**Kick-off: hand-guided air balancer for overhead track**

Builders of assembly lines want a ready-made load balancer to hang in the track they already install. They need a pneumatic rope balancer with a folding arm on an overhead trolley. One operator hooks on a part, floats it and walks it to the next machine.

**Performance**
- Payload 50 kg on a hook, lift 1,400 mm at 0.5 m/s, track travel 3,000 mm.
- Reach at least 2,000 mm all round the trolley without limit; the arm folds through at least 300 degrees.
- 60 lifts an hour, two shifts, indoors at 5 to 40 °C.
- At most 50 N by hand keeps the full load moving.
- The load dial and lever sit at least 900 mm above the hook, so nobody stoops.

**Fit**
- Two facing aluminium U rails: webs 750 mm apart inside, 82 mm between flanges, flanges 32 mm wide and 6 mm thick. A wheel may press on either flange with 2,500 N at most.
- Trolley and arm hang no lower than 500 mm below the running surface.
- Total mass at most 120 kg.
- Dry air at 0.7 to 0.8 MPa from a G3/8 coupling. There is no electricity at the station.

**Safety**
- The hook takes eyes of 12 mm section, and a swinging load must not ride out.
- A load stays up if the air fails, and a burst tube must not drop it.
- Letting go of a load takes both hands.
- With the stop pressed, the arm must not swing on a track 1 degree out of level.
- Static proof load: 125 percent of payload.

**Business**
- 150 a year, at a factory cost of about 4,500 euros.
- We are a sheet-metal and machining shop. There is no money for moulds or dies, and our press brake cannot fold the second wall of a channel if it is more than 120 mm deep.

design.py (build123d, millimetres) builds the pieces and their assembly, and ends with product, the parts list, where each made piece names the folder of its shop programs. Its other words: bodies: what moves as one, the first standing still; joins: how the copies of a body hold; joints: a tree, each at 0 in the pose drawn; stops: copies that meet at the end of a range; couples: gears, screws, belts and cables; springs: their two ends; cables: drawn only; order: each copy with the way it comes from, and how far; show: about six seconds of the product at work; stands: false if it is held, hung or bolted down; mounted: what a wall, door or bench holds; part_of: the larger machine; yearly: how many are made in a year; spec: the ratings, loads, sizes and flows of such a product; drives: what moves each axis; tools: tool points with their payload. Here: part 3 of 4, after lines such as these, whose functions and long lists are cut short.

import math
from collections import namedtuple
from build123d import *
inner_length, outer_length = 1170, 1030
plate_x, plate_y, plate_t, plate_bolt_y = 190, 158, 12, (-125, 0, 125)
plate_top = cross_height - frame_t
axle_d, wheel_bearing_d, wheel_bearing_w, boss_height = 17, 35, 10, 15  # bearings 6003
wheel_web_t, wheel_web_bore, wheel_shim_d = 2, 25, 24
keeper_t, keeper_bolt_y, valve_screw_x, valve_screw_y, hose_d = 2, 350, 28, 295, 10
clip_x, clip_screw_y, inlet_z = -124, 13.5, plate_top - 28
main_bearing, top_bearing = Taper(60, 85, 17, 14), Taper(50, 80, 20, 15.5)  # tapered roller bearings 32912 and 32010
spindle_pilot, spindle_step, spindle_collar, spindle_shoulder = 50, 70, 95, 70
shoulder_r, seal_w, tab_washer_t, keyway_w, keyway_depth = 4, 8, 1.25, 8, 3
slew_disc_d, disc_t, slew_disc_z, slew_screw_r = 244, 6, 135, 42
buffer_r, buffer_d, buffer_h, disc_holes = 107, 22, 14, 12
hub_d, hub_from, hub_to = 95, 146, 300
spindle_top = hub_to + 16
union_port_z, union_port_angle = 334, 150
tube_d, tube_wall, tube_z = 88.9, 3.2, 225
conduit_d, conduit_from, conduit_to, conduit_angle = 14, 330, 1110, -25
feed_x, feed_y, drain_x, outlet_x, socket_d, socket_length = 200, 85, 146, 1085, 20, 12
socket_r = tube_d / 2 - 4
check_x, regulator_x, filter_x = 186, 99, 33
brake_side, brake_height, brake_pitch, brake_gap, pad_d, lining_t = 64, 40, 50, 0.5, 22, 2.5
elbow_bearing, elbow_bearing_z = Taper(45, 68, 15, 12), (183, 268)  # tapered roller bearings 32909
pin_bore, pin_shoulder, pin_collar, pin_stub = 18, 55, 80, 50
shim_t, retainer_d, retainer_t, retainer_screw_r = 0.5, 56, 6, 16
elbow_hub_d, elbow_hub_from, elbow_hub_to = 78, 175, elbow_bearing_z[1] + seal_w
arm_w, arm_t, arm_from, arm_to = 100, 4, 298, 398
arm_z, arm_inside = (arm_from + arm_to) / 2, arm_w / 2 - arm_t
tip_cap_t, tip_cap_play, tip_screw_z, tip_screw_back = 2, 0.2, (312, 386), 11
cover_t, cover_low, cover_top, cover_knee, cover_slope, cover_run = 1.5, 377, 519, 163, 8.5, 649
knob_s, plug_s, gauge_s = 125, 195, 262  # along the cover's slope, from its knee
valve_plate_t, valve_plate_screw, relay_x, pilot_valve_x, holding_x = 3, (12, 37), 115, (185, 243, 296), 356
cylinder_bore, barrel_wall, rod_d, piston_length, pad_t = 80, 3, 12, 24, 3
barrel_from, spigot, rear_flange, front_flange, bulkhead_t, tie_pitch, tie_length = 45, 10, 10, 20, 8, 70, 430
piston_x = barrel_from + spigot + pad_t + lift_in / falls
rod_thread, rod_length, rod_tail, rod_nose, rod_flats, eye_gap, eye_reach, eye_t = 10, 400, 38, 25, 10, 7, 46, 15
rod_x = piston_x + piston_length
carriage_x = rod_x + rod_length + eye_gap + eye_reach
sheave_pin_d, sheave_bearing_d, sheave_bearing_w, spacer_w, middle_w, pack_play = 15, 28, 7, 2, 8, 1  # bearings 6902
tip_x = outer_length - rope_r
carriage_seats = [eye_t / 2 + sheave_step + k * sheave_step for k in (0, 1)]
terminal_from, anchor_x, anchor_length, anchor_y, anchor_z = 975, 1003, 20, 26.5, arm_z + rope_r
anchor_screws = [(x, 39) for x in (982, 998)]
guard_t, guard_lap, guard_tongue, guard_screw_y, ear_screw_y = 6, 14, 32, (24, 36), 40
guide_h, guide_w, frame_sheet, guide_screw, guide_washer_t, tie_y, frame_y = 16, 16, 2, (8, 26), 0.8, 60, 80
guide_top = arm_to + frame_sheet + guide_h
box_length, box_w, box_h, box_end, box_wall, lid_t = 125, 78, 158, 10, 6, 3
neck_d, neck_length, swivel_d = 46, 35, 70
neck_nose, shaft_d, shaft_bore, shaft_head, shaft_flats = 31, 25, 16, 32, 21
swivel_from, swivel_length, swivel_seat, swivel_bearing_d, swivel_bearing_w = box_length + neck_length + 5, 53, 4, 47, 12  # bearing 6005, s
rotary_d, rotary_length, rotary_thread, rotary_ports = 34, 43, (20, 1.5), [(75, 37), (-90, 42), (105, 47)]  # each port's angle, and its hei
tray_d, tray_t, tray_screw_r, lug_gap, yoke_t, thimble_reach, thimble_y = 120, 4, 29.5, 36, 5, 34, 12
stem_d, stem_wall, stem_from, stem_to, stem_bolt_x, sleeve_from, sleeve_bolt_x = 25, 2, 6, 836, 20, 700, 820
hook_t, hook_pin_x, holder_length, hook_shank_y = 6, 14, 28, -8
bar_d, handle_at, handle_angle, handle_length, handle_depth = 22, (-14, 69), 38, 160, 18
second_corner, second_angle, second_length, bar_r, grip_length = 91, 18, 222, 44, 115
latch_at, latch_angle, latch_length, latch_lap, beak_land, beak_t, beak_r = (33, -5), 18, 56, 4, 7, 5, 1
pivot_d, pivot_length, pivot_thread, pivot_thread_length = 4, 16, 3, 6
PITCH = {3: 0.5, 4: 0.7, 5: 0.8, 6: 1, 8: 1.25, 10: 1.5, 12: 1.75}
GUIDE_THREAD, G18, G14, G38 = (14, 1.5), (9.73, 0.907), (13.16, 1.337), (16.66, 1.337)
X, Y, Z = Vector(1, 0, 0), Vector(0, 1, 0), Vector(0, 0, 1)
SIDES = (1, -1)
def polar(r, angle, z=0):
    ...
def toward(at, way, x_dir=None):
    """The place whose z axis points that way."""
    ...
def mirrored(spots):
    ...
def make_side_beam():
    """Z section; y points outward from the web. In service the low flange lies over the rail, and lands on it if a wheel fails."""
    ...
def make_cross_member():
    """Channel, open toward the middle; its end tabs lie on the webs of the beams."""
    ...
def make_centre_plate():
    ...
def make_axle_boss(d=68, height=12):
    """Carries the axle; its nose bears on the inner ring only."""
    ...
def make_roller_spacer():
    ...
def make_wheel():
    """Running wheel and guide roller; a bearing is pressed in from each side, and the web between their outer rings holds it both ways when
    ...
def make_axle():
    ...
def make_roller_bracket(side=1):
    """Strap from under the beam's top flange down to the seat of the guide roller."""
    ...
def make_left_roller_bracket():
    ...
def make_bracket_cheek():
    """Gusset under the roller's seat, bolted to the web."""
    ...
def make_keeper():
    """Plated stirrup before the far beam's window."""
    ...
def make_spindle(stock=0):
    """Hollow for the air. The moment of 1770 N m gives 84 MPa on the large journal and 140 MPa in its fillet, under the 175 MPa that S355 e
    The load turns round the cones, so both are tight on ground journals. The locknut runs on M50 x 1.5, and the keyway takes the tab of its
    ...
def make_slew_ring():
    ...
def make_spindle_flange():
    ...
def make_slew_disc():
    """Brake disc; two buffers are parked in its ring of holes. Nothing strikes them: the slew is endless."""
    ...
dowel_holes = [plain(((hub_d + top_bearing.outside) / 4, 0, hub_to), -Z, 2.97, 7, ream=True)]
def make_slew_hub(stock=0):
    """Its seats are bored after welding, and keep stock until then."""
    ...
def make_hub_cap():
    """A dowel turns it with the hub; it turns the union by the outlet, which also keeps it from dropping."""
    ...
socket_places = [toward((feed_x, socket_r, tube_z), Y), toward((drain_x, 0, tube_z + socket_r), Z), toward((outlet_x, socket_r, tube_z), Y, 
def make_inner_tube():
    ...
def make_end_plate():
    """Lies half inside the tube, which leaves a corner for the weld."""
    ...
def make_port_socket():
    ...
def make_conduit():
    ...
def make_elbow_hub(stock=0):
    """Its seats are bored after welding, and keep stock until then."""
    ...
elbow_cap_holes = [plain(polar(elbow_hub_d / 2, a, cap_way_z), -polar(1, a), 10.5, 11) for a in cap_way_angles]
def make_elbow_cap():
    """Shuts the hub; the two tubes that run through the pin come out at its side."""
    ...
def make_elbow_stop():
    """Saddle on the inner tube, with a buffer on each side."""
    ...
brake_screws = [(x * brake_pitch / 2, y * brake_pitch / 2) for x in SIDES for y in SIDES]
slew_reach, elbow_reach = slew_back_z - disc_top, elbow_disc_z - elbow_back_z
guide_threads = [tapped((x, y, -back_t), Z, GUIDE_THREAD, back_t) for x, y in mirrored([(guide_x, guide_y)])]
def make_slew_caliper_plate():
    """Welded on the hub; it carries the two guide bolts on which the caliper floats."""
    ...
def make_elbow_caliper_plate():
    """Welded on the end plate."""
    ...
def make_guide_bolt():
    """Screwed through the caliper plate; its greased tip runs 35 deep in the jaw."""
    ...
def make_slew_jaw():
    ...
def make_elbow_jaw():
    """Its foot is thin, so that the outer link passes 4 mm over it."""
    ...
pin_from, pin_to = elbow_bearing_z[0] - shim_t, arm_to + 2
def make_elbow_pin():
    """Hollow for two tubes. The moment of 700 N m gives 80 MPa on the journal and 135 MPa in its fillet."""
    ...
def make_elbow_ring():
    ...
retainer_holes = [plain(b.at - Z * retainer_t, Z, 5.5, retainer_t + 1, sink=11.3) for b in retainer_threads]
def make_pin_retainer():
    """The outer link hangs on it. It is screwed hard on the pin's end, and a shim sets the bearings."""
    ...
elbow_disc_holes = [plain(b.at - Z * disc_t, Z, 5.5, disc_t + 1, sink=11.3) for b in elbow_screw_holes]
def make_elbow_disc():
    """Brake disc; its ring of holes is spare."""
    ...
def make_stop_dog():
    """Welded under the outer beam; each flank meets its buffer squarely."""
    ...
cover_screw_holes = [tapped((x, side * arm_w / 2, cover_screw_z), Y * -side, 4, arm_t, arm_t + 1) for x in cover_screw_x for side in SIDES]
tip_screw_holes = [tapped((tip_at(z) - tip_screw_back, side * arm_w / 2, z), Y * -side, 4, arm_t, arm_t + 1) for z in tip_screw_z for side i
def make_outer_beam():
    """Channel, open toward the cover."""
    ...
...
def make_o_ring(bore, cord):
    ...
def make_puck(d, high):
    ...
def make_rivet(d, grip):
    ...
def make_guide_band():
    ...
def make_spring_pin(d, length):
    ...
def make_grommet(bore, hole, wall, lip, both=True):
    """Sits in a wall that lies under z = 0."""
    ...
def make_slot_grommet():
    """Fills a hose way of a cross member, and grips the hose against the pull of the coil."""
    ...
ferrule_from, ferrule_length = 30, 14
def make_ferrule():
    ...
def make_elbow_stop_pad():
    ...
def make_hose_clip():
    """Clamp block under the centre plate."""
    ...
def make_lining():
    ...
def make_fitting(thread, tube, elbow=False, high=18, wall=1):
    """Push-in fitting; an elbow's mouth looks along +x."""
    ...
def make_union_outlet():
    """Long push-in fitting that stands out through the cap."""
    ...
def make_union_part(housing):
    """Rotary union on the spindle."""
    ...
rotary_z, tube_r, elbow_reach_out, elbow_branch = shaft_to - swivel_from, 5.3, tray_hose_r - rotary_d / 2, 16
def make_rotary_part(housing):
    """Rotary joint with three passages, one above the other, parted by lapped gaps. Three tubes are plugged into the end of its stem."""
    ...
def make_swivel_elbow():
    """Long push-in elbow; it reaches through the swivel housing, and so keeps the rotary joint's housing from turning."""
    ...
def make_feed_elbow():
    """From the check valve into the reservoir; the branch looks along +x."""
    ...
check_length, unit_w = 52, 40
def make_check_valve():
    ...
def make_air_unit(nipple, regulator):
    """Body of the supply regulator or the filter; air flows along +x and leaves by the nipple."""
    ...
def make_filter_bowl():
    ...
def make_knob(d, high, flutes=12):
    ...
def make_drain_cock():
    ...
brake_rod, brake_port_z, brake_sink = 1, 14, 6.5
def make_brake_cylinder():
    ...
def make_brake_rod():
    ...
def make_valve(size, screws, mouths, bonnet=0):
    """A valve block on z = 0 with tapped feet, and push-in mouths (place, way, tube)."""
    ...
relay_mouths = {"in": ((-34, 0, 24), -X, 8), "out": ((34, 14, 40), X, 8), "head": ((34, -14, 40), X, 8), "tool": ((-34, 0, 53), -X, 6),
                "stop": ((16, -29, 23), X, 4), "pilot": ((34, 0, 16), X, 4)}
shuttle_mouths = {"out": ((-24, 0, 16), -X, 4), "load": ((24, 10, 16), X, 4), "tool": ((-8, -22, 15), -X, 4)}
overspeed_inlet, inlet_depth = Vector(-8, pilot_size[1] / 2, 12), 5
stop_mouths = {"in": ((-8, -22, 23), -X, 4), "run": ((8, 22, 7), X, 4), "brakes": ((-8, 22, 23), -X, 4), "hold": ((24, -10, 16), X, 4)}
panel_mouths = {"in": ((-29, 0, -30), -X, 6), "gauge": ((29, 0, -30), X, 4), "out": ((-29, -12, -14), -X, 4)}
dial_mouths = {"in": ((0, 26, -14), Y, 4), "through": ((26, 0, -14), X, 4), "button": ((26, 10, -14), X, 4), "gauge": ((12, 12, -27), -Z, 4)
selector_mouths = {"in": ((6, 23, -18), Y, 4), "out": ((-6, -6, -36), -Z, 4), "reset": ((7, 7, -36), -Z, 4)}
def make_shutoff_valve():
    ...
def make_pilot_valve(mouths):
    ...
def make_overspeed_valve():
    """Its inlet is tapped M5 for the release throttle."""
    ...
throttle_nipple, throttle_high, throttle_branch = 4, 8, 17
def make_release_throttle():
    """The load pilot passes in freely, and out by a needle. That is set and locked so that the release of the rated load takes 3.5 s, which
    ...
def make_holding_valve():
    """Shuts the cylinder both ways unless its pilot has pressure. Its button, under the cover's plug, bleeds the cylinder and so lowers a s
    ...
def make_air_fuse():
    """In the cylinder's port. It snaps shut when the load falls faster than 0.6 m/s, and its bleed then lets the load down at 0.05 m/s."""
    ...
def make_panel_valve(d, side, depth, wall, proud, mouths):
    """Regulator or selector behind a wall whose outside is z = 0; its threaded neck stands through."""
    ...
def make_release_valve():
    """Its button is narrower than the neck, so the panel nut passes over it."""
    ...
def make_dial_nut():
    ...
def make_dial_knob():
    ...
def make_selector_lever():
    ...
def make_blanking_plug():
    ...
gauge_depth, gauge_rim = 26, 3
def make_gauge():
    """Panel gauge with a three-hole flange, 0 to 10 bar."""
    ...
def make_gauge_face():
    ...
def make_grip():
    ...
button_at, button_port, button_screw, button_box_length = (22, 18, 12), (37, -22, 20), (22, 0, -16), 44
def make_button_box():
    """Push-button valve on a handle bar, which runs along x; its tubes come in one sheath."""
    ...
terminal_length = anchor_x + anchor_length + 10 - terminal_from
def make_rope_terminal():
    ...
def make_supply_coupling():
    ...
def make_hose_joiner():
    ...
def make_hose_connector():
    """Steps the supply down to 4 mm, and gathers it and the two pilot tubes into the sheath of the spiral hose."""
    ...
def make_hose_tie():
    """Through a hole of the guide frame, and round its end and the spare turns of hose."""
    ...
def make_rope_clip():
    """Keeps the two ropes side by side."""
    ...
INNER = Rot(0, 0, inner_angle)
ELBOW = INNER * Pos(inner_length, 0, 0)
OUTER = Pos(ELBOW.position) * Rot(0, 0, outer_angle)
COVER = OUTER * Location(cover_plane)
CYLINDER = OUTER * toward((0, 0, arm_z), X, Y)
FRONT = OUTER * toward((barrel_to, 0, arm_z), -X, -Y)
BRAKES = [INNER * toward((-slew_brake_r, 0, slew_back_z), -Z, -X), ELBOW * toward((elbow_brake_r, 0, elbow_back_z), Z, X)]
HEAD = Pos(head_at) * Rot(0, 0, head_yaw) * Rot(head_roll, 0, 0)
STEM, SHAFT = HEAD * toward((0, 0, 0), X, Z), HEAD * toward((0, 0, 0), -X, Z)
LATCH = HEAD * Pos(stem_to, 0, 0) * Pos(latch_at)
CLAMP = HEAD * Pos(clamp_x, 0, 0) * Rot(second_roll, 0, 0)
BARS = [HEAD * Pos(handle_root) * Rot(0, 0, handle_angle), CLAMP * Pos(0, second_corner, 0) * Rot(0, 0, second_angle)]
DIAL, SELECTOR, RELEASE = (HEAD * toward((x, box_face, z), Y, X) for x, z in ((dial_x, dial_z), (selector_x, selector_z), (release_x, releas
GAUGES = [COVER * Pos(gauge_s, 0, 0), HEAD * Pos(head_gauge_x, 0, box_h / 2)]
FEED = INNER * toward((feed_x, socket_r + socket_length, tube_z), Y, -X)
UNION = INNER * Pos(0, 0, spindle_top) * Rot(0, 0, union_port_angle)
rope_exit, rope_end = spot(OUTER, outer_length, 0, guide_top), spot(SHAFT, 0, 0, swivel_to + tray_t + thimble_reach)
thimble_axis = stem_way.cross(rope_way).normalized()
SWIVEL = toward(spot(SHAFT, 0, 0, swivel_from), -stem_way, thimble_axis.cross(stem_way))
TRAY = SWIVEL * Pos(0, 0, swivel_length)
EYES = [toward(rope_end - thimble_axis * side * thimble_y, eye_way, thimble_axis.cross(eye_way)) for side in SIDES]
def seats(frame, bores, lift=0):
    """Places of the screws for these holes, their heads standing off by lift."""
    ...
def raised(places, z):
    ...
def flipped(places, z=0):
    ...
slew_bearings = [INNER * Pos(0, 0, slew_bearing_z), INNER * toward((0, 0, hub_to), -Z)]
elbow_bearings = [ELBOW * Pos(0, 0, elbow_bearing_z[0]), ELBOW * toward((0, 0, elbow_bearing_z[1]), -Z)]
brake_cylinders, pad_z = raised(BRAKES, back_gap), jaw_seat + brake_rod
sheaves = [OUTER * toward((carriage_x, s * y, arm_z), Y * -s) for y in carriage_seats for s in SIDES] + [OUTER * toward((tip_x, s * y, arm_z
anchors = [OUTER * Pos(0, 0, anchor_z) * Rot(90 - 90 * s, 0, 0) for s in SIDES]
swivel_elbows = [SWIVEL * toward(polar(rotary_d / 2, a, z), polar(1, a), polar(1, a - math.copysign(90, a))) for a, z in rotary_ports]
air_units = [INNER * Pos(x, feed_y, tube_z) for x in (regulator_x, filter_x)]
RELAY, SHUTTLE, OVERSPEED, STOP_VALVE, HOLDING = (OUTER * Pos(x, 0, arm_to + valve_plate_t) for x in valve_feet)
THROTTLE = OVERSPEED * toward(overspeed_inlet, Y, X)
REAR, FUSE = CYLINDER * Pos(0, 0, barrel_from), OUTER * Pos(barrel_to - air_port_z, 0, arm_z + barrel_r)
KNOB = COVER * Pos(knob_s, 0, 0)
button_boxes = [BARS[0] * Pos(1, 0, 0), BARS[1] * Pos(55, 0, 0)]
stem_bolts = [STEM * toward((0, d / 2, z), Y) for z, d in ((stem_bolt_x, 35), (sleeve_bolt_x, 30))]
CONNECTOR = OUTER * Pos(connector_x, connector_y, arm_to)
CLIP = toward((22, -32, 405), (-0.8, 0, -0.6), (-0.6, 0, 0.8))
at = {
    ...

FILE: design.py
    "Slew caliper plate": BRAKES[:1], "Elbow caliper plate": BRAKES[1:], "Guide bolt": [p for b in BRAKES for p in seats(b, guide_threads)],
    "Cap dowel": [INNER * Pos(dowel_holes[0].at - Z * 5)],
    "Slew cone": slew_bearings[:1], "Slew cup": slew_bearings[:1], "Slew end cone": slew_bearings[1:], "Slew end cup": slew_bearings[1:],
    "Slew ring": [Pos(0, 0, hub_from)], "Slew seal": [INNER * Pos(0, 0, hub_from)], "Tab washer": [Pos(0, 0, hub_to)], "Slew locknut": [Pos(0, 0, hub_to + tab_washer_t)],
    "Union stem": [UNION], "Union housing": [UNION], "Hub cap": [INNER], "Union outlet": [UNION * toward((17, 0, union_port_z - spindle_top), X)],
    "Feed elbow": [FEED], "Check valve": [INNER * toward((check_x, feed_y, tube_z), -X)],
    "Supply regulator": air_units[:1], "Supply knob": raised(air_units[:1], 40), "Filter": air_units[1:], "Filter bowl": air_units[1:],
    "Filter inlet": [air_units[1] * toward((-unit_w / 2, 0, 0), -X)], "Drain cock": [INNER * socket_places[1] * Pos(0, 0, socket_length)],
    "Brake cylinder": brake_cylinders, "Brake rod": brake_cylinders, "Slew pad": raised(BRAKES[:1], pad_z), "Elbow pad": raised(BRAKES[1:], pad_z),
    "Slew jaw": BRAKES[:1], "Elbow jaw": BRAKES[1:],
    "Brake lining": [b * Pos(0, 0, reach + disc_t + brake_gap) for b, reach in zip(BRAKES, (slew_reach, elbow_reach))],
    "Brake screw": [c * toward((x, y, brake_sink), -Z) for c in brake_cylinders for x, y in brake_screws],
    "Elbow cone": elbow_bearings, "Elbow cup": elbow_bearings, "Elbow seal": [ELBOW * toward((0, 0, elbow_hub_to), -Z)], "Elbow ring": [OUTER * toward((0, 0, elbow_hub_to), -Z)],
    "Elbow shim": [OUTER * Pos(0, 0, pin_from)], "Pin retainer": [OUTER], "Retainer screw": seats(OUTER, retainer_holes),
    "Elbow cap": [ELBOW], "Cap grommet": seats(ELBOW, elbow_cap_holes),
    **{name: [OUTER] for name in ("Elbow pin", "Elbow disc", "Outer beam", "Rear plate", "Pin bridge", "Bulkhead", "Top plate", "Tip cap", "Cover", "Cover wall", "Rating plate", "Valve plate", "Rope guard", "Guide frame")},
    "Rope guide": [OUTER * Pos(outer_length, 0, 0) * Rot(0, 0, turn) for turn in (0, 180)], "Cover edge": [COVER], "Edge screw": seats(COVER, edge_holes, cover_t),
    "Guard screw": seats(OUTER, guard_rear_holes, guard_t), "Guard lap screw": seats(OUTER, guard_front_holes, guard_t - arm_t),
    "Elbow disc screw": seats(OUTER, elbow_disc_holes), "Tip screw": seats(OUTER, tip_screw_holes, tip_cap_t + tip_cap_play), "Cover screw": seats(OUTER, cover_screw_holes, cover_t),
    "Rating rivet": [OUTER * toward((x, cover_y + 1, z), Y) for x, z in rating_rivets],
    "Barrel": [REAR], "Rear cap": [REAR], "Front cap": [FRONT], "Sense fitting": seats(REAR, [sense_port]),
    "Tie rod": seats(FRONT, tie_threads, tie_length - 12), "Tie nut": seats(FRONT, tie_threads, barrel_length + rear_flange), "Bulkhead screw": seats(FRONT, bulkhead_holes, bulkhead_t),
    "Stop pad": raised([REAR, FRONT], spigot), "Cap O-ring": raised([REAR, FRONT], spigot_ring_z), "Rod seal": raised([FRONT], bush_z + bush_length), "Rod bush": raised([FRONT], bush_z),
    "Piston": raised([CYLINDER], piston_x), "Piston seal": raised([CYLINDER], piston_x + piston_seal_z - piston_seal_w / 2 - 0.25), "Guide band": raised([CYLINDER], piston_x + band_z - band_w / 2),
    "Piston rod": raised([CYLINDER], rod_x), "Piston nut": flipped([CYLINDER], piston_x), "Eye nut": flipped([CYLINDER], carriage_x - eye_reach),
    "Carriage eye": [OUTER * toward((carriage_x, 0, arm_z), Y, X)], "Carriage pin": [OUTER * toward((carriage_x, 0, arm_z), Y)],
    "Carriage shoe": [OUTER * toward((carriage_x, s * shoe_y, arm_z), Y * s) for s in SIDES],
    "Sheave shim": [OUTER * toward((carriage_x, s * y, arm_z), Y * s) for y in (eye_t / 2, *carriage_seats) for s in SIDES] + raised(sheaves[4:6], sheave_bearing_w),
    "Sheave": sheaves, "Sheave bearing inner": sheaves, "Sheave bearing outer": sheaves,
    "Tip axle": [OUTER * toward((tip_x, 0, arm_z), Y)], "Tip axle screw": [OUTER * toward((tip_x, s * arm_w / 2, arm_z), Y * s) for s in SIDES],
    "Sheave spacer": raised(sheaves[4:5], -middle_w), "Tip spacer": raised(sheaves[6:], sheave_bearing_w),
    "Anchor block": anchors, "Anchor screw": [OUTER * Pos(x, y, arm_to) for x, y in mirrored(anchor_screws)],
    "Rope terminal": [OUTER * toward((terminal_from, s * anchor_y, anchor_z), X) for s in SIDES],
    "Terminal nut": [OUTER * toward((anchor_x + anchor_length, s * anchor_y, anchor_z), X, Z) for s in SIDES],
    "Guide washer": seats(OUTER, guide_screw_holes, guide_top - arm_to), "Guide screw": seats(OUTER, guide_screw_holes, guide_top - arm_to + guide_washer_t),
    "Air fuse": [FUSE], "Holding valve": [HOLDING], "Relay valve": [RELAY], "Shuttle valve": [SHUTTLE], "Overspeed valve": [OVERSPEED], "Release throttle": [THROTTLE], "Stop valve": [STOP_VALVE],
    "Valve screw": [OUTER * toward((x, y, arm_to), -Z) for x, y in valve_screws], "Valve plate screw": seats(OUTER, bridge_holes, valve_plate_t), "Ear screw": seats(OUTER, ear_holes, valve_plate_t),
    "Tool regulator": [KNOB], "Regulator nut": [KNOB], "Regulator knob": raised([KNOB], 12), "Blanking plug": [COVER * Pos(plug_s, 0, 0)],
    "Gauge": GAUGES, "Gauge face": GAUGES, "Gauge screw": [g * Pos(x, y, gauge_rim) for g in GAUGES for x, y in gauge_screws],
    "Gauge nut": flipped([GAUGES[0] * Pos(x, y, 0) for x, y in gauge_screws], -cover_t),
    "Head box": [HEAD], "Head lid": [HEAD], "Lid screw": seats(HEAD, lid_holes, lid_t), "Name plate": [HEAD], "Name rivet": seats(HEAD, name_holes, 1),
    "Load regulator": [DIAL], "Dial": [DIAL], "Dial nut": raised([DIAL], dial_t), "Dial knob": [DIAL * Pos(0, 0, 10) * Rot(0, 0, -50)],
    "Selector": [SELECTOR], "Selector nut": [SELECTOR, RELEASE], "Selector lever": raised([SELECTOR], 10),
    "Release valve": [RELEASE],
    "Neck": raised([SHAFT], box_length), "Neck screw": [SHAFT * toward((shaft_d / 2 + 12, 0, box_length + neck_length / 2), X)], "Swivel shaft": [SHAFT],
    "Head locknut": [SHAFT * toward((0, 0, box_length - box_end), -Z), STEM * toward((0, 0, -box_end), -Z)],
    "Swivel housing": [SWIVEL], "Rotary stem": raised([SHAFT], shaft_to), "Rotary housing": raised([SWIVEL], rotary_z),
    "Swivel bearing inner": raised([SWIVEL], swivel_seat), "Swivel bearing outer": raised([SWIVEL], swivel_seat),
    "Swivel elbow": swivel_elbows,
    "Hose tray": [TRAY], "Tray screw": seats(SWIVEL, tray_screw_holes, tray_t), "Yoke lug": [TRAY * Pos(0, s * (lug_gap + yoke_t) / 2, tray_t) for s in SIDES],
    "Tray grommet": [TRAY * Pos(tray_hose_r, 0, tray_t)], "Rope ferrule": raised(EYES, ferrule_from),
    "Rope thimble": [toward(rope_end, thimble_axis)], "Thimble bolt": [toward(rope_end + thimble_axis * (lug_gap / 2 + yoke_t), thimble_axis)],
    "Thimble nut": [toward(rope_end - thimble_axis * (lug_gap / 2 + yoke_t), -thimble_axis)],
    "Stem socket": [STEM], "Stem": [STEM], "Stem sleeve": [STEM], "Stem bolt": stem_bolts[:1], "Sleeve bolt": stem_bolts[1:],
    "Stem nut": flipped(stem_bolts[:1], -35) + flipped(stem_bolts[1:], -30),
    "Hook holder": raised([STEM], stem_to), "Hook": [HEAD * Pos(stem_to, 0, 0)], "Hook pin": [HEAD * Pos(stem_to + hook_pin_x, 0, -12)],
    "Hook latch": [LATCH * Rot(0, 0, latch_angle)], "Latch spring": [LATCH], "Latch screw": flipped([LATCH], pivot_nut_z - pivot_length), "Latch nut": raised([LATCH], pivot_nut_z),
    "Clamp base": [CLAMP], "Clamp cap": [CLAMP * Rot(180, 0, 0)], "Clamp screw": seats(CLAMP * Rot(180, 0, 0), clamp_cap_holes), "Second bar": [CLAMP],
    "Handle block": [HEAD], "Handle screw": seats(HEAD, handle_block_holes[2:], box_wall), "Handle bar": [BARS[0] * toward((-handle_depth, 0, 0), X)],
    "Handle set screw": [HEAD * Pos(handle_block_holes[1].at - Z * (handle_block_h - bar_d) / 2 + Z * 10)],
    "Head fitting": seats(HEAD, tube_ways), "Hose connector": [CONNECTOR], "Connector screw": seats(OUTER, connector_holes, 3), "Rope clip": [CLIP],
    "Hose tie": [OUTER * Pos(outer_length, 0, arm_to) * Rot(0, 0, turn) for turn in (0, 180)],
    "Stop box": button_boxes[:1], "Stop button": [button_boxes[0] * toward(button_at, Y)], "Button box": button_boxes[1:], "Button": [button_boxes[1] * toward(button_at, Y)],
    "Button box screw": [p * toward((button_screw[0], 0, -bar_d / 2 - 5), -Z) for p in button_boxes],
    "Grip": [bar * toward((end + 3 - grip_length, 0, 0), X) for bar, end in zip(BARS, (handle_length, second_length))],
}


def placed(piece, name):
    return [place * piece for place in at[name]]


if __name__ == "__main__":
    assembly = Compound(children=[
        *placed(make_supply_coupling(), "Supply coupling"),  # Supply coupling
        *placed(make_hose_joiner(), "Hose joiner"),  # Hose joiner
        *placed(make_side_beam(), "Side beam"),  # Side beam
        *placed(make_cross_member(), "Cross member"),  # Cross member
        *placed(make_centre_plate(), "Centre plate"),  # Centre plate
        *placed(make_ring(10.5, 20, 2), "Plate washer"),  # Plate washer
        *placed(make_hex_bolt(10, 20), "Plate bolt"),  # Plate bolt
        *placed(make_hex_bolt(10, 25), "Frame bolt"),  # Frame bolt
        *placed(make_nut(10, True), "Frame nut"),  # Frame nut
        *placed(make_axle_boss(), "Axle boss"),  # Axle boss
        *placed(make_roller_spacer(), "Roller spacer"),  # Roller spacer
        *placed(make_wheel(), "Wheel"),  # Wheel
        *placed(make_wheel(), "Guide roller"),  # Guide roller
        *placed(make_axle(), "Axle"),  # Axle
        *placed(make_axle(), "Roller pin"),  # Roller pin
        *placed(make_ring(axle_d, 22.8, wheel_bearing_w), "Wheel bearing inner"),  # Wheel bearing inner
        *placed(make_outer_ring(22.8, wheel_bearing_d, wheel_bearing_w), "Wheel bearing outer"),  # Wheel bearing outer
        *placed(make_ring(axle_d + 0.1, wheel_shim_d, wheel_web_t), "Wheel shim"),  # Wheel shim
        *placed(make_nut(12, True), "Axle nut"),  # Axle nut
        *placed(make_roller_bracket(), "Roller bracket"),  # Roller bracket
        *placed(make_left_roller_bracket(), "Left roller bracket"),  # Left roller bracket
        *placed(make_bracket_cheek(), "Bracket cheek"),  # Bracket cheek
        *placed(make_hex_bolt(8, 20), "Bracket bolt"),  # Bracket bolt
        *placed(make_nut(8, True), "Bracket nut"),  # Bracket nut
        *placed(make_keeper(), "Keeper"),  # Keeper
        *placed(make_socket_screw(4, 6, "button"), "Keeper bolt"),  # Keeper bolt
        *placed(make_shutoff_valve(), "Shut-off valve"),  # Shut-off valve
        *placed(make_socket_screw(5, 12, "button"), "Shut-off screw"),  # Shut-off screw
        *placed(make_spindle(), "Spindle"),  # Spindle
        *placed(make_spindle_flange(), "Spindle flange"),  # Spindle flange
        *placed(make_slot_grommet(), "Slot grommet"),  # Slot grommet
        *placed(make_hose_clip(), "Hose clip"),  # Hose clip
        *placed(make_socket_screw(6, 25, "button"), "Clip screw"),  # Clip screw
        *placed(make_hex_bolt(12, 25, 26), "Flange bolt"),  # Flange bolt
        *placed(make_fitting(G38, 10, True), "Inlet elbow"),  # Inlet elbow
        *placed(make_slew_disc(), "Slew disc"),  # Slew disc
        *placed(make_socket_screw(5, 14, "sunk"), "Slew disc screw"),  # Slew disc screw
        *placed(make_ring(8.2, buffer_d, buffer_h, 1), "Stop buffer"),  # Stop buffer
        *placed(make_socket_screw(8, 20, "button"), "Buffer screw"),  # Buffer screw
        *placed(make_slew_hub(), "Slew hub"),  # Slew hub
        *placed(make_inner_tube(), "Inner tube"),  # Inner tube

        *placed(make_elbow_hub(), "Elbow hub"),  # Elbow hub
        *placed(make_end_plate(), "End plate"),  # End plate
        *placed(make_port_socket(), "Port socket"),  # Port socket
        *placed(make_fitting(G14, 8, True), "Reservoir outlet"),  # Reservoir outlet
        *placed(make_conduit(), "Conduit"),  # Conduit
        *placed(make_elbow_stop(), "Elbow stop"),  # Elbow stop
        *placed(make_elbow_stop_pad(), "Elbow stop pad"),  # Elbow stop pad
        *placed(make_stop_dog(), "Stop dog"),  # Stop dog
        *placed(make_grommet(9, conduit_d - 2.6, 8, 1.3, False), "Conduit grommet"),  # Conduit grommet
        *placed(make_puck(3, 8), "Cap dowel"),  # Cap dowel
        *placed(make_slew_caliper_plate(), "Slew caliper plate"),  # Slew caliper plate
        *placed(make_elbow_caliper_plate(), "Elbow caliper plate"),  # Elbow caliper plate
        *placed(make_guide_bolt(), "Guide bolt"),  # Guide bolt
        *placed(make_taper_ring(main_bearing, False), "Slew cone"),  # Slew cone
        *placed(make_taper_ring(main_bearing, True), "Slew cup"),  # Slew cup
        *placed(make_taper_ring(top_bearing, False), "Slew end cone"),  # Slew end cone
        *placed(make_taper_ring(top_bearing, True), "Slew end cup"),  # Slew end cup
        *placed(make_slew_ring(), "Slew ring"),  # Slew ring
        *placed(make_lip_seal(spindle_shoulder, main_bearing.outside, seal_w), "Slew seal"),  # Slew seal
        *placed(make_tab_washer(), "Tab washer"),  # Tab washer
        *placed(make_locknut(top_bearing.bore, 70, 11), "Slew locknut"),  # Slew locknut
        *placed(make_union_part(False), "Union stem"),  # Union stem
        *placed(make_union_part(True), "Union housing"),  # Union housing
        *placed(make_hub_cap(), "Hub cap"),  # Hub cap
        *placed(make_union_outlet(), "Union outlet"),  # Union outlet
        *placed(make_feed_elbow(), "Feed elbow"),  # Feed elbow
        *placed(make_check_valve(), "Check valve"),  # Check valve
        *placed(make_air_unit(check_x - check_length - regulator_x - unit_w / 2, True), "Supply regulator"),  # Supply regulator
        *placed(make_knob(27, 28), "Supply knob"),  # Supply knob
        *placed(make_air_unit(regulator_x - filter_x - unit_w, False), "Filter"),  # Filter
        *placed(make_filter_bowl(), "Filter bowl"),  # Filter bowl
        *placed(make_fitting(G14, 8, high=24), "Filter inlet"),  # Filter inlet
        *placed(make_drain_cock(), "Drain cock"),  # Drain cock
        *placed(make_brake_cylinder(), "Brake cylinder"),  # Brake cylinder
        *placed(make_brake_rod(), "Brake rod"),  # Brake rod
        *placed(make_puck(pad_d - 0.08, slew_reach - brake_gap - pad_z), "Slew pad"),  # Slew pad
        *placed(make_puck(pad_d - 0.08, elbow_reach - brake_gap - pad_z), "Elbow pad"),  # Elbow pad
        *placed(make_slew_jaw(), "Slew jaw"),  # Slew jaw
        *placed(make_elbow_jaw(), "Elbow jaw"),  # Elbow jaw
        *placed(make_lining(), "Brake lining"),  # Brake lining
        *placed(make_socket_screw(6, 45), "Brake screw"),  # Brake screw
        *placed(make_taper_ring(elbow_bearing, False), "Elbow cone"),  # Elbow cone
        *placed(make_taper_ring(elbow_bearing, True), "Elbow cup"),  # Elbow cup
        *placed(make_lip_seal(pin_shoulder, elbow_bearing.outside, seal_w), "Elbow seal"),  # Elbow seal
        *placed(make_elbow_ring(), "Elbow ring"),  # Elbow ring
        *placed(make_ring(elbow_bearing.bore + 0.1, 55, shim_t), "Elbow shim"),  # Elbow shim
        *placed(make_pin_retainer(), "Pin retainer"),  # Pin retainer
        *placed(make_socket_screw(5, 16, "sunk"), "Retainer screw"),  # Retainer screw
        *placed(make_elbow_cap(), "Elbow cap"),  # Elbow cap
        *placed(make_grommet(8, 10.7, 8, 1, False), "Cap grommet"),  # Cap grommet
        *placed(make_elbow_pin(), "Elbow pin"),  # Elbow pin
        *placed(make_elbow_disc(), "Elbow disc"),  # Elbow disc
        *placed(make_outer_beam(), "Outer beam"),  # Outer beam
        *placed(make_rear_plate(), "Rear plate"),  # Rear plate
        *placed(make_pin_bridge(), "Pin bridge"),  # Pin bridge
        *placed(make_bulkhead(), "Bulkhead"),  # Bulkhead
        *placed(make_top_plate(), "Top plate"),  # Top plate
        *placed(make_tip_cap(), "Tip cap"),  # Tip cap
        *placed(make_cover(), "Cover"),  # Cover
        *placed(make_cover_wall(), "Cover wall"),  # Cover wall
        *placed(make_cover_edge(), "Cover edge"),  # Cover edge
        *placed(make_socket_screw(4, 6, "button"), "Edge screw"),  # Edge screw
        *placed(make_rating_plate(), "Rating plate"),  # Rating plate
        *placed(make_valve_plate(), "Valve plate"),  # Valve plate
        *placed(make_rope_guard(), "Rope guard"),  # Rope guard
        *placed(make_socket_screw(4, 14, "button"), "Guard screw"),  # Guard screw
        *placed(make_socket_screw(4, 6, "button"), "Guard lap screw"),  # Guard lap screw
        *placed(make_rope_guide(), "Rope guide"),  # Rope guide
        *placed(make_guide_frame(), "Guide frame"),  # Guide frame
        *placed(make_socket_screw(5, 14, "sunk"), "Elbow disc screw"),  # Elbow disc screw
        *placed(make_socket_screw(4, 8, "button"), "Tip screw"),  # Tip screw
        *placed(make_socket_screw(4, 6, "button"), "Cover screw"),  # Cover screw
        *placed(make_rivet(3, cover_t + 1), "Rating rivet"),  # Rating rivet
        *placed(make_barrel(), "Barrel"),  # Barrel
        *placed(make_rear_cap(), "Rear cap"),  # Rear cap
        *placed(make_front_cap(), "Front cap"),  # Front cap
        *placed(make_threaded_rod(6, tie_length), "Tie rod"),  # Tie rod
        *placed(make_nut(6), "Tie nut"),  # Tie nut
        *placed(make_fitting((5, PITCH[5]), 4), "Sense fitting"),  # Sense fitting
        *placed(make_socket_screw(6, 20, "button"), "Bulkhead screw"),  # Bulkhead screw
        *placed(make_stop_pad(), "Stop pad"),  # Stop pad
        *placed(make_o_ring(75, 3), "Cap O-ring"),  # Cap O-ring
        *placed(make_cup_seal(rod_d, bush_d, rod_seal_w), "Rod seal"),  # Rod seal
        *placed(make_ring(rod_d + 0.05, bush_d + 0.06, bush_length), "Rod bush"),  # Rod bush
        *placed(make_piston(), "Piston"),  # Piston
        *placed(make_cup_seal(piston_seal_root, cylinder_bore, piston_seal_w), "Piston seal"),  # Piston seal
        *placed(make_guide_band(), "Guide band"),  # Guide band
        *placed(make_piston_rod(), "Piston rod"),  # Piston rod
        *placed(make_nut(rod_thread, True), "Piston nut"),  # Piston nut
        *placed(make_nut(rod_thread, high=5), "Eye nut"),  # Eye nut
        *placed(make_carriage_eye(), "Carriage eye"),  # Carriage eye
        *placed(make_carriage_pin(), "Carriage pin"),  # Carriage pin
        *placed(make_carriage_shoe(), "Carriage shoe"),  # Carriage shoe
        *placed(make_ring(sheave_pin_d + 0.1, 21, spacer_w), "Sheave shim"),  # Sheave shim
        *placed(make_sheave(), "Sheave"),  # Sheave
        *placed(make_ring(sheave_pin_d, 19.2, sheave_bearing_w), "Sheave bearing inner"),  # Sheave bearing inner
        *placed(make_outer_ring(19.2, sheave_bearing_d, sheave_bearing_w), "Sheave bearing outer"),  # Sheave bearing outer
        *placed(make_tip_axle(), "Tip axle"),  # Tip axle
        *placed(make_socket_screw(8, 16, "button", 17.8), "Tip axle screw"),  # Tip axle screw
        *placed(make_sheave_spacer(), "Sheave spacer"),  # Sheave spacer
        *placed(make_tip_spacer(), "Tip spacer"),  # Tip spacer
        *placed(make_anchor_block(), "Anchor block"),  # Anchor block
        *placed(make_socket_screw(5, 12, "button"), "Anchor screw"),  # Anchor screw
        *placed(make_rope_terminal(), "Rope terminal"),  # Rope terminal
        *placed(make_nut(6, True), "Terminal nut"),  # Terminal nut
        *placed(make_ring(4.3, 9, guide_washer_t), "Guide washer"),  # Guide washer
        *placed(make_socket_screw(4, 22, "button"), "Guide screw"),  # Guide screw
        *placed(make_air_fuse(), "Air fuse"),  # Air fuse
        *placed(make_holding_valve(), "Holding valve"),  # Holding valve
        *placed(make_valve((52, 52, 60), mirrored([(0, valve_feet[relay_x])]), relay_mouths.values(), 50), "Relay valve"),  # Relay valve
        *placed(make_pilot_valve(shuttle_mouths), "Shuttle valve"),  # Shuttle valve
        *placed(make_overspeed_valve(), "Overspeed valve"),  # Overspeed valve
        *placed(make_release_throttle(), "Release throttle"),  # Release throttle
        *placed(make_pilot_valve(stop_mouths), "Stop valve"),  # Stop valve
        *placed(make_socket_screw(5, 10, "button"), "Valve screw"),  # Valve screw
        *placed(make_socket_screw(6, 10, "button"), "Valve plate screw"),  # Valve plate screw
        *placed(make_socket_screw(4, 10, "button"), "Ear screw"),  # Ear screw
        *placed(make_panel_valve(28, 42, 44, cover_t, 12, panel_mouths), "Tool regulator"),  # Tool regulator
        *placed(make_ring(28, 35, 11, 1), "Regulator nut"),  # Regulator nut
        *placed(make_knob(24, 31), "Regulator knob"),  # Regulator knob
        *placed(make_blanking_plug(), "Blanking plug"),  # Blanking plug
        *placed(make_gauge(), "Gauge"),  # Gauge
        *placed(make_gauge_face(), "Gauge face"),  # Gauge face
        *placed(make_socket_screw(3, 8, "button"), "Gauge screw"),  # Gauge screw
        *placed(make_nut(3), "Gauge nut"),  # Gauge nut
        *placed(make_head_box(), "Head box"),  # Head box
        *placed(make_head_lid(), "Head lid"),  # Head lid
        *placed(make_socket_screw(4, 10, "button"), "Lid screw"),  # Lid screw
        *placed(make_name_plate(), "Name plate"),  # Name plate
        *placed(make_rivet(3, box_wall + 1.2), "Name rivet"),  # Name rivet
        *placed(make_panel_valve(20, 36, 13.5, box_wall, 10, dial_mouths), "Load regulator"),  # Load regulator
        *placed(make_dial(), "Dial"),  # Dial
        *placed(make_dial_nut(), "Dial nut"),  # Dial nut
        *placed(make_dial_knob(), "Dial knob"),  # Dial knob
        *placed(make_panel_valve(22, 30, 22, box_wall, 10, selector_mouths), "Selector"),  # Selector
        *placed(make_ring(22, 29, 9, 1), "Selector nut"),  # Selector nut
        *placed(make_selector_lever(), "Selector lever"),  # Selector lever
        *placed(make_release_valve(), "Release valve"),  # Release valve
        *placed(make_neck(), "Neck"),  # Neck
        *placed(make_hex_bolt(6, 12), "Neck screw"),  # Neck screw
        *placed(make_swivel_shaft(), "Swivel shaft"),  # Swivel shaft
        *placed(make_locknut(shaft_d, 38, 10.5), "Head locknut"),  # Head locknut
        *placed(make_swivel_housing(), "Swivel housing"),  # Swivel housing
        *placed(make_rotary_part(False), "Rotary stem"),  # Rotary stem
        *placed(make_rotary_part(True), "Rotary housing"),  # Rotary housing
        *placed(make_ring(shaft_d, 32, swivel_bearing_w), "Swivel bearing inner"),  # Swivel bearing inner
        *placed(make_outer_ring(32, swivel_bearing_d, swivel_bearing_w), "Swivel bearing outer"),  # Swivel bearing outer
        *placed(make_swivel_elbow(), "Swivel elbow"),  # Swivel elbow
        *placed(make_hose_tray(), "Hose tray"),  # Hose tray
        *placed(make_socket_screw(5, 14), "Tray screw"),  # Tray screw
        *placed(make_yoke_lug(), "Yoke lug"),  # Yoke lug
        *placed(make_rope_thimble(), "Rope thimble"),  # Rope thimble
        *placed(make_ferrule(), "Rope ferrule"),  # Rope ferrule
        *placed(make_grommet(spiral_d, tray_hose_hole, tray_t, 2), "Tray grommet"),  # Tray grommet
        *placed(make_hex_bolt(10, 60), "Thimble bolt"),  # Thimble bolt
        *placed(make_nut(10, True), "Thimble nut"),  # Thimble nut
        *placed(make_stem_socket(), "Stem socket"),  # Stem socket
        *placed(make_stem(), "Stem"),  # Stem
        *placed(make_stem_sleeve(), "Stem sleeve"),  # Stem sleeve
        *placed(make_socket_screw(6, 45, "button"), "Stem bolt"),  # Stem bolt
        *placed(make_socket_screw(6, 40, "button"), "Sleeve bolt"),  # Sleeve bolt
        *placed(make_nut(6, True), "Stem nut"),  # Stem nut
        *placed(make_hook_holder(), "Hook holder"),  # Hook holder
        *placed(make_hook(), "Hook"),  # Hook
        *placed(make_spring_pin(6, 24), "Hook pin"),  # Hook pin
        *placed(make_hook_latch(), "Hook latch"),  # Hook latch
        *placed(make_latch_spring(), "Latch spring"),  # Latch spring
        *placed(make_shoulder_screw(pivot_d, pivot_length, pivot_thread, pivot_thread_length), "Latch screw"),  # Latch screw
        *placed(make_nut(pivot_thread, True), "Latch nut"),  # Latch nut
        *placed(make_clamp_base(), "Clamp base"),  # Clamp base
        *placed(make_clamp_cap(), "Clamp cap"),  # Clamp cap
        *placed(make_socket_screw(5, 30), "Clamp screw"),  # Clamp screw
        *placed(make_second_bar(), "Second bar"),  # Second bar
        *placed(make_handle_block(), "Handle block"),  # Handle block
        *placed(make_socket_screw(5, 14), "Handle screw"),  # Handle screw
        *placed(make_handle_bar(), "Handle bar"),  # Handle bar
        *placed(make_set_screw(6, 10), "Handle set screw"),  # Handle set screw
        *placed(make_button_box(), "Stop box"),  # Stop box
        *placed(make_puck(18, 7), "Stop button"),  # Stop button
        *placed(make_button_box(), "Button box"),  # Button box
        *placed(make_set_screw(5, 5), "Button box screw"),  # Button box screw
        *placed(make_puck(18, 7), "Button"),  # Button
        *placed(make_grip(), "Grip"),  # Grip
        *placed(make_fitting(G14, 10, wall=0.7), "Head fitting"),  # Head fitting
        *placed(make_hose_connector(), "Hose connector"),  # Hose connector
        *placed(make_socket_screw(4, 8, "button"), "Connector screw"),  # Connector screw
        *placed(make_rope_clip(), "Rope clip"),  # Rope clip
        *placed(make_hose_tie(), "Hose tie"),  # Hose tie
    ])


# ---------------------------------------------------------------- product
def each(*names):
    return [f"{name}-{k + 1}" for name in names for k in range(len(at[name]))]


def half(name, k):
    """The first or second half of a piece's copies."""
    count = len(at[name]) // 2
    return each(name)[count * (k - 1):count * k]


def made(material, finish, *names, like=None, **more):
    return {name: {"folder": (like or name).lower().replace(" ", "_"), "material": material, "finish": finish, **more} for name in names}


def bought(what, finish, material, grams, *threads, **more):
    return {"bought": what, "finish": finish, "material": material, "grams": grams, **({"threads": list(threads)} if threads else {}), **more}


def thread(male, size, start, end):
    d, pitch = size if isinstance(size, tuple) else (size, PITCH[size])
    return {"male": male, "d": d, "pitch": pitch, "from": list(start), "to": list(end)}


def nipple(size, length):
    return thread(True, size, (0, 0, 0), (0, 0, -length))


def nut_thread(size, high):
    return thread(False, size, (0, 0, 0), (0, 0, high))


def unit_threads(reach):
    w = unit_w / 2
    return thread(False, G14, (-w, 0, 0), (11 - w, 0, 0)), thread(True, G14, (reach, 0, 0), (reach + 9, 0, 0))


def feet(size, spots, depth):
    return [thread(False, size, (x, y, 0), (x, y, depth)) for x, y in spots]


S235, S355, C45, FREE = "mild steel S235", "structural steel S355", "steel C45", "free-cutting steel 11SMnPb30"
ALU, INOX, POM = "aluminium 6061-T6", "stainless steel 304", "acetal (POM)"
YELLOW, RED, ZINC, BLACK, NICKEL = "#e6c800 paint", "#c8201c paint", "zinc steel", "black plastic", "chrome"
feed_high, feed_reach = feed_y - socket_r - socket_length, feed_x - check_x
BRAKE, UNION_NAME, ROTARY = "compact air cylinder, 50 mm bore, 10 mm stroke, spring return", "rotary union G3/8", "low-torque rotary joint with three passages, gap-sealed, 0.03 N m"
GAUGE, FILTER, SUPPLY = "panel pressure gauge 40 mm, 1 MPa", "air filter G1/4, 40 micron", "air regulator G1/4, 0.8 MPa"
TOOL, LOAD, SELECT = "precision regulator for the empty tool", "miniature relieving regulator for the load, 0.6 MPa", "3/2 selector valve 22 mm, set by hand and reset by air, with a 0.4 mm inlet restrictor"
STOP_BUTTON, BUTTON = "latching 3/2 stop button valve for a 22 mm handle", "spring-return 3/2 push-button valve for a 22 mm handle"
VALVE_PAINT, pilot_feet = "#d9d6c8 paint", feet(5, mirrored([(0, valve_feet[pilot_valve_x[0]])]), 10)

pieces = {
    **made(S235, YELLOW, "Side beam", "Cross member", "Axle boss", "End plate", "Port socket", "Conduit", "Elbow stop", "Stop dog", "Slew caliper plate", "Elbow caliper plate",
           "Outer beam", "Rear plate", "Pin bridge", "Bulkhead", "Top plate"),
    **made(S355, YELLOW, "Centre plate", "Spindle flange", "Spindle", "Slew hub", "Inner tube", "Elbow hub", "Elbow pin"),
    **made("steel DC01", YELLOW, "Cover", "Cover wall", "Tip cap"), **made(ALU, YELLOW, "Elbow cap"),
    **made(S235, ZINC, "Roller bracket", "Left roller bracket", "Bracket cheek", "Keeper", "Slew disc", "Elbow disc", "Pin retainer", "Valve plate", "Cover edge", "Guide frame", "Anchor block",
           "Hose tray", "Yoke lug", "Carriage eye"),
    **made(FREE, ZINC, "Roller spacer", "Sheave spacer", "Tip spacer"), **made(S355, "blackened steel", "Slew ring", "Elbow ring"),
    **made(C45, "#34363a zinc", "Axle"), **made(C45, ZINC, "Roller pin", like="Axle"), **made("alloy steel 42CrMo4", "blackened steel", "Carriage pin", "Tip axle"),
    **made("alloy steel 42CrMo4", ZINC, "Guide bolt"), **made(C45, "chrome", "Piston rod"),
    **made("PA6", BLACK, "Wheel", "Hub cap"), **made("PA6", BLACK, "Guide roller", like="Wheel"), **made("PA6", "#e8e2cc plastic", "Sheave"),
    **made(POM, "white plastic", "Carriage shoe"), **made(POM, "#2fa37a plastic", "Rope guide"), **made("rubber NBR", "black rubber", "Stop pad"),
    **made("aluminium 6063-T6", "aluminium", "Barrel"), **made(ALU, "aluminium", "Rear cap", "Front cap", "Piston", "Swivel housing", "Slew jaw", "Elbow jaw", "Rope guard"),
    **made("aluminium 5052-H32", "#6e1420 paint", "Rating plate", "Name plate"), **made("aluminium 5052-H32", RED, "Head lid"),
    **made(ALU, RED, "Head box", "Neck", "Handle block"), **made(S235, RED, "Clamp base", "Clamp cap", "Handle bar", "Second bar", "Hook holder"),
    **made("brass C260", "brass", "Dial"), **made("brass C360", "brass", "Rope thimble"),
    **made("stainless steel 303", "stainless steel", "Swivel shaft", "Stem socket"), **made(INOX, "stainless steel", "Stem", "Stem sleeve", "Hook", "Hook latch"),
    **made("stainless spring steel 301", "stainless steel", "Latch spring"),
    **{name: {"bought": size} for name, size in {
        "Plate washer": "ISO7089 M10", "Plate bolt": "ISO4017 M10x20", "Frame bolt": "ISO4017 M10x25", "Frame nut": "ISO7040 M10", "Axle nut": "ISO7040 M12",
        "Wheel bearing inner": "BEARING 6003", "Wheel bearing outer": "BEARING 6003", "Bracket bolt": "ISO4017 M8x20", "Bracket nut": "ISO7040 M8",
        "Keeper bolt": "ISO7380 M4x6", "Shut-off screw": "ISO7380 M5x12", "Clip screw": "ISO7380 M6x25", "Cap dowel": "ISO2338 3x8",
        "Slew disc screw": "ISO10642 M5x14", "Buffer screw": "ISO7380 M8x20", "Brake screw": "ISO4762 M6x45", "Retainer screw": "ISO10642 M5x16", "Edge screw": "ISO7380 M4x6",
        "Elbow disc screw": "ISO10642 M5x14", "Tip screw": "ISO7380 M4x8", "Cover screw": "ISO7380 M4x6", "Tie rod": f"ROD M6x{tie_length}", "Tie nut": "ISO4032 M6", "Bulkhead screw": "ISO7380 M6x20",
        "Cap O-ring": "ORING 75x3", "Piston nut": "ISO7040 M10", "Eye nut": "ISO4035 M10", "Sheave bearing inner": "BEARING 6902", "Sheave bearing outer": "BEARING 6902",
        "Guard screw": "ISO7380 M4x14", "Guard lap screw": "ISO7380 M4x6", "Anchor screw": "ISO7380 M5x12", "Terminal nut": "ISO7040 M6", "Guide washer": "ISO7089 M4", "Guide screw": "ISO7380 M4x22", "Valve screw": "ISO7380 M5x10",
        "Valve plate screw": "ISO7380 M6x10", "Gauge screw": "ISO7380 M3x8", "Gauge nut": "ISO4032 M3", "Lid screw": "ISO7380 M4x10", "Ear screw": "ISO7380 M4x10",
        "Swivel bearing inner": "BEARING 6005", "Swivel bearing outer": "BEARING 6005", "Tray screw": "ISO4762 M5x14", "Thimble bolt": "ISO4017 M10x60", "Thimble nut": "ISO7040 M10",
        "Stem bolt": "ISO7380 M6x45", "Sleeve bolt": "ISO7380 M6x40", "Stem nut": "ISO7040 M6", "Latch nut": "ISO10511 M3", "Clamp screw": "ISO4762 M5x30",
        "Handle screw": "ISO4762 M5x14", "Handle set screw": "ISO4026 M6x10", "Button box screw": "ISO4026 M5x5", "Neck screw": "ISO4017 M6x12", "Connector screw": "ISO7380 M4x8"}.items()},
    "Flange bolt": bought("serrated flange bolt M12 x 25, grade 10.9", ZINC, "steel", 45, nipple(12, 25)),
    "Hook pin": bought("spring pin ISO 8752 6 x 24", "blackened steel", "spring steel", 3),
    "Latch screw": bought("shoulder screw 4 x 16, M3, A2", "stainless steel", "stainless steel", 3, thread(True, pivot_thread, (0, 0, -pivot_length), (0, 0, -pivot_length - pivot_thread_length))),
    "Tip axle screw": bought("flanged button head screw ISO 7380-2 M8 x 16", ZINC, "steel", 10, nipple(8, 16)),
    "Wheel shim": bought("shim ring DIN 988 17 x 24 x 2", "steel", "steel", 3.5),
    "Sheave shim": bought("shim ring DIN 988 15 x 21 x 2", "steel", "steel", 2.5), "Elbow shim": bought("shim ring DIN 988 45 x 55 x 0.5, chosen for no end play", "steel", "steel", 3),
    "Hose clip": bought("hose clamp block for 10 mm, with two M6 inserts", BLACK, "PA6", 30, *[thread(False, 6, (0, y, plate_top - plate_t), (0, y, plate_top - plate_t - 16)) for y in (clip_screw_y, -clip_screw_y)]),
    "Hose joiner": bought("push-in joiner for 10 mm hose", NICKEL, "brass", 40),
    "Reservoir outlet": bought("push-in elbow G1/4 for 8 mm tube", NICKEL, "brass", 30, nipple(G14, 8)),
    "Sense fitting": bought("push-in fitting M5 for 4 mm tube", NICKEL, "brass", 5, nipple(5, 8)),
    "Piston seal": bought("low-friction pneumatic lip seal 80 x 70 x 5, fitted with PTFE grease", "black rubber", "rubber NBR", 5),
    "Rod seal": bought("low-friction pneumatic lip seal 12 x 18 x 4.5, fitted with PTFE grease", "black rubber", "rubber NBR", 0.6),
    "Elbow stop pad": bought("polyurethane stop buffer 20 x 15 with M6 stud", "#6b1a14 plastic", "polyurethane", 10, nipple(6, 8)),
    "Rope ferrule": bought("copper ferrule for 3 mm rope, pressed", "copper", "copper", 5),
    "Slot grommet": bought("oval grommet 46 x 16 that grips a 10 mm hose", "black rubber", "rubber NBR", 8), "Tray grommet": bought("grommet 13 x 16", "black rubber", "rubber NBR", 1),
    "Conduit grommet": bought("sleeve grommet 9 x 11", "black rubber", "rubber NBR", 0.5), "Cap grommet": bought("sleeve grommet 8 x 10.5", "black rubber", "rubber NBR", 0.5),
    "Rating rivet": bought("blind rivet 3 mm", "aluminium", "aluminium", 0.2, set=True), "Name rivet": bought("blind rivet 3 mm, for 7 mm", "aluminium", "aluminium", 0.3, set=True),
    "Supply coupling": bought("quick coupling G3/8, on the end plate of the track", NICKEL, "brass", 110, thread(True, G38, (0, 0, -18), (0, 0, -30))),
    "Shut-off valve": bought("shut-off and dump valve G3/8", "light grey paint", "aluminium", 260, *feet(5, [(s * valve_screw_x, 0) for s in SIDES], 10)),
    "Inlet elbow": bought("push-in elbow G3/8 for 10 mm tube", NICKEL, "brass", 55, nipple(G38, 8)),
    "Stop buffer": bought("polyurethane buffer 22 x 14", "#6b1a14 plastic", "polyurethane", 6),
    "Slew cone": bought("tapered roller bearing 32912", "steel", "steel", 195), "Slew cup": bought("tapered roller bearing 32912", "steel", "steel", 95),
    "Slew end cone": bought("tapered roller bearing 32010 X", "steel", "steel", 250), "Slew end cup": bought("tapered roller bearing 32010 X", "steel", "steel", 120),
    "Elbow cone": bought("tapered roller bearing 32909", "steel", "steel", 125), "Elbow cup": bought("tapered roller bearing 32909", "steel", "steel", 60),
    "Slew seal": bought("shaft seal 70 x 85 x 8", "black rubber", "rubber NBR", 24), "Elbow seal": bought("shaft seal 55 x 68 x 8", "black rubber", "rubber NBR", 16),
    "Slew locknut": bought("bearing nut KM10, M50 x 1.5", "steel", "steel", 140, nut_thread((top_bearing.bore, 1.5), 11)), "Tab washer": bought("tab washer MB10", "steel", "steel", 16),
    "Head locknut": bought("self-locking bearing nut GUK M25 x 1.5", ZINC, "steel", 40, nut_thread((shaft_d, 1.5), 10.5)),
    "Union stem": bought(UNION_NAME, "steel", "stainless steel", 60, nipple(G38, 11)),
    "Union housing": bought(UNION_NAME, "brass", "brass", 150, thread(False, G18, (17, 0, union_port_z - spindle_top), (8.5, 0, union_port_z - spindle_top))),
    "Union outlet": bought("long push-in fitting G1/8 for 8 mm tube", BLACK, "brass", 35, nipple(G18, 8)),
    "Feed elbow": bought("male elbow G1/4", NICKEL, "brass", 70, nipple(G14, 9), thread(True, G14, (feed_reach, 0, feed_high), (feed_reach + 9, 0, feed_high))),
    "Check valve": bought("check valve G1/4", "brass", "brass", 85, nut_thread(G14, 11), thread(False, G14, (0, 0, check_length), (0, 0, check_length - 11))),
    "Supply regulator": bought(SUPPLY, VALVE_PAINT, "aluminium", 160, *unit_threads(check_x - check_length - regulator_x)), "Supply knob": bought(SUPPLY, "grey plastic", "POM", 10),
    "Filter": bought(FILTER, VALVE_PAINT, "aluminium", 140, *unit_threads(regulator_x - filter_x - unit_w / 2)), "Filter bowl": bought(FILTER, "clear", "PC", 14),
    "Filter inlet": bought("push-in fitting G1/4 for 8 mm tube", NICKEL, "brass", 22, nipple(G14, 8)),
    "Drain cock": bought("drain cock G1/4", NICKEL, "brass", 30, nipple(G14, 9)),
    "Brake cylinder": bought(BRAKE, "#8e9194 paint", "aluminium", 350), "Brake rod": bought(BRAKE, "chrome", "steel", 50),
    "Slew pad": bought("friction puck 22 x 34.5", "dark grey plastic", "phenolic", 26), "Elbow pad": bought("friction puck 22 x 16.5", "dark grey plastic", "phenolic", 12),
    "Brake lining": bought("friction lining 50 x 22 x 2.5", "dark grey plastic", "phenolic", 5),
    "Rotary stem": bought(ROTARY, "steel", "stainless steel", 90, nipple(rotary_thread, 8)),
    "Rotary housing": bought(ROTARY, "aluminium", "aluminium", 80, *[thread(False, 5, polar(rotary_d / 2, a, z - rotary_z), polar(rotary_d / 2 - 6, a, z - rotary_z)) for a, z in rotary_ports]),
    "Rod bush": bought("oil-filled sintered bush 12 x 18 x 16", "bronze", "bronze", 15), "Guide band": bought("PTFE guide band 10 x 1.5", "brown plastic", "PTFE", 8, flexible=True),
    "Rope terminal": bought("swage stud M6 for 3 mm rope", "stainless steel", "stainless steel", 14, thread(True, 6, (0, 0, 25), (0, 0, terminal_length))),
    "Air fuse": bought("air fuse elbow G1/4, with a bleed", NICKEL, "brass", 70, nipple(G14, 9)),
    "Holding valve": bought("piloted 2/2 blocking valve G1/4, normally shut, with a manual exhaust", VALVE_PAINT, "aluminium", 170, *feet(5, mirrored([(0, valve_feet[holding_x])]), 10)),
    "Relay valve": bought("pilot-operated relieving regulator G1/4, with a supply manifold", VALVE_PAINT, "aluminium", 420, *feet(5, mirrored([(0, valve_feet[relay_x])]), 10)),
    "Shuttle valve": bought("shuttle valve M5", VALVE_PAINT, "aluminium", 70, *pilot_feet),
    "Overspeed valve": bought("3/2 valve M5, normally open, with a diaphragm pilot that switches at 0.03 MPa", VALVE_PAINT, "aluminium", 80, *pilot_feet,
                              thread(False, 5, overspeed_inlet, overspeed_inlet - Y * inlet_depth)),
    "Release throttle": bought("swivelling one-way flow control elbow M5 for 4 mm tube, meter-out, with a low-flow needle and locknut", NICKEL, "brass", 8, nipple(5, throttle_nipple)),
    "Stop valve": bought("5/2 threshold valve M5, spring return, on at 0.6 and off at 0.55 MPa", VALVE_PAINT, "aluminium", 80, *pilot_feet),
    "Tool regulator": bought(TOOL, VALVE_PAINT, "aluminium", 190, thread(True, (28, 1), (0, 0, 12), (0, 0, -1))),
    "Regulator nut": bought("panel nut M28 x 1", BLACK, "POM", 5, nut_thread((28, 1), 11)), "Regulator knob": bought(TOOL, BLACK, "POM", 12),
    "Blanking plug": bought("blanking plug for a 28.5 mm hole", "grey plastic", "LDPE", 4),
    "Gauge": bought(GAUGE, BLACK, "ABS", 70), "Gauge face": bought(GAUGE, "white paint", "aluminium", 4),
    "Load regulator": bought(LOAD, VALVE_PAINT, "aluminium", 80, thread(True, (20, 1), (0, 0, 10), (0, 0, -1))),
    "Dial nut": bought("flanged panel nut M20 x 1", BLACK, "POM", 22, nut_thread((20, 1), 8)), "Dial knob": bought(LOAD, "#c8201c plastic", "ABS", 25),
    "Selector": bought(SELECT, BLACK, "POM", 40, thread(True, (22, 1), (0, 0, 10), (0, 0, -1))),
    "Selector nut": bought("bezel nut M22 x 1", NICKEL, "brass", 15, nut_thread((22, 1), 9)), "Selector lever": bought(SELECT, BLACK, "POM", 5),
    "Release valve": bought("spring-return 3/2 push-button valve for a 22 mm panel hole", BLACK, "POM", 43, thread(True, (22, 1), (0, 0, 10), (0, 0, -1))),
    "Swivel elbow": bought("long push-in elbow M5 for 4 mm tube", NICKEL, "brass", 12, nipple(5, 5)),
    **{box: bought(what, BLACK, "PA6", 130, thread(False, 5, button_screw, (button_screw[0], 0, -bar_d / 2))) for box, what in (("Stop box", STOP_BUTTON), ("Button box", BUTTON))},
    "Stop button": bought(STOP_BUTTON, "#c8201c plastic", "POM", 3), "Button": bought(BUTTON, "#c8201c plastic", "POM", 3),
    "Head fitting": bought("gland G1/4 for a 10 mm sheath", BLACK, "brass", 18, nipple(G14, 8)),
    "Hose connector": bought("three-way multi-tube connector", "aluminium", "aluminium", 55), "Rope clip": bought("spacer clip for two 3 mm ropes", BLACK, "PA6", 2),
    "Hose tie": bought("cable tie 3.6 mm", BLACK, "PA6", 1, flexible=True),
    "Grip": bought("handle grip, 22 mm bore", "black rubber", "rubber", 50),
}

inner_weldment = ["Slew hub", "Elbow hub", "End plate", "Port socket", "Conduit", "Elbow stop"]
wheel_names = each("Wheel", "Guide roller")
wheel_joints = [name.lower().replace("-", " ") for name in wheel_names]
bodies = {
    "track": each("Supply coupling", "Hose joiner"),
    "inner link": each("Inner tube", *inner_weldment, "Slew caliper plate", "Elbow caliper plate", "Guide bolt", "Slew cup", "Slew end cup", "Slew seal", "Union housing", "Hub cap", "Union outlet",
                       "Feed elbow", "Check valve", "Supply regulator", "Supply knob", "Filter", "Filter bowl", "Filter inlet", "Drain cock", "Reservoir outlet", "Cap dowel", "Conduit grommet",
                       "Elbow stop pad", "Elbow cup", "Elbow seal", "Elbow cap", "Cap grommet"),
    **{f"{name.lower()} caliper": each(f"{name} jaw") + [copy for shared in ("Brake cylinder", "Brake lining", "Brake screw") for copy in half(shared, k)] for k, name in ((1, "Slew"), (2, "Elbow"))},
    "slew pad": ["Brake rod-1", "Slew pad-1"], "elbow pad": ["Brake rod-2", "Elbow pad-1"],
    "outer link": each("Elbow pin", "Elbow disc", "Outer beam", "Rear plate", "Pin bridge", "Bulkhead", "Top plate", "Stop dog", "Tip cap", "Cover", "Cover wall", "Cover edge", "Edge screw", "Rating plate",
                       "Valve plate", "Rope guard", "Guard screw", "Guard lap screw", "Rope guide", "Guide frame", "Elbow cone", "Elbow ring", "Elbow shim", "Pin retainer", "Retainer screw",
                       "Elbow disc screw", "Tip screw", "Cover screw", "Rating rivet", "Barrel", "Rear cap", "Front cap", "Tie rod", "Tie nut", "Sense fitting", "Air fuse",
                       "Bulkhead screw", "Stop pad", "Cap O-ring", "Rod seal", "Rod bush", "Tip axle", "Tip axle screw", "Sheave spacer", "Tip spacer", "Anchor block", "Anchor screw",
                       "Rope terminal", "Terminal nut", "Guide washer", "Guide screw", "Holding valve", "Relay valve", "Shuttle valve", "Overspeed valve", "Release throttle", "Stop valve", "Valve screw", "Valve plate screw", "Ear screw",
                       "Tool regulator", "Regulator nut", "Regulator knob", "Blanking plug", "Gauge nut", "Hose connector", "Connector screw", "Hose tie")
    + ["Gauge-1", "Gauge face-1"] + each("Gauge screw")[:3] + each("Sheave bearing inner")[4:] + each("Sheave shim")[6:],
    "carriage": each("Piston", "Piston seal", "Guide band", "Piston rod", "Piston nut", "Eye nut", "Carriage eye", "Carriage pin", "Carriage shoe") + each("Sheave bearing inner")[:4] + each("Sheave shim")[:6],
    **{f"sheave {k}": [f"Sheave-{k}", f"Sheave bearing outer-{k}"] for k in range(1, len(sheaves) + 1)},
    **{joint: [name] + each("Wheel bearing outer")[2 * k:2 * k + 2] for k, (joint, name) in enumerate(zip(wheel_joints, wheel_names))},
    "ropes": each("Rope clip"), "rope ends": each("Rope thimble", "Rope ferrule"),
    "swivel": each("Swivel housing", "Rotary housing", "Swivel bearing outer", "Swivel elbow", "Hose tray", "Tray grommet", "Tray screw", "Yoke lug", "Thimble bolt", "Thimble nut"),
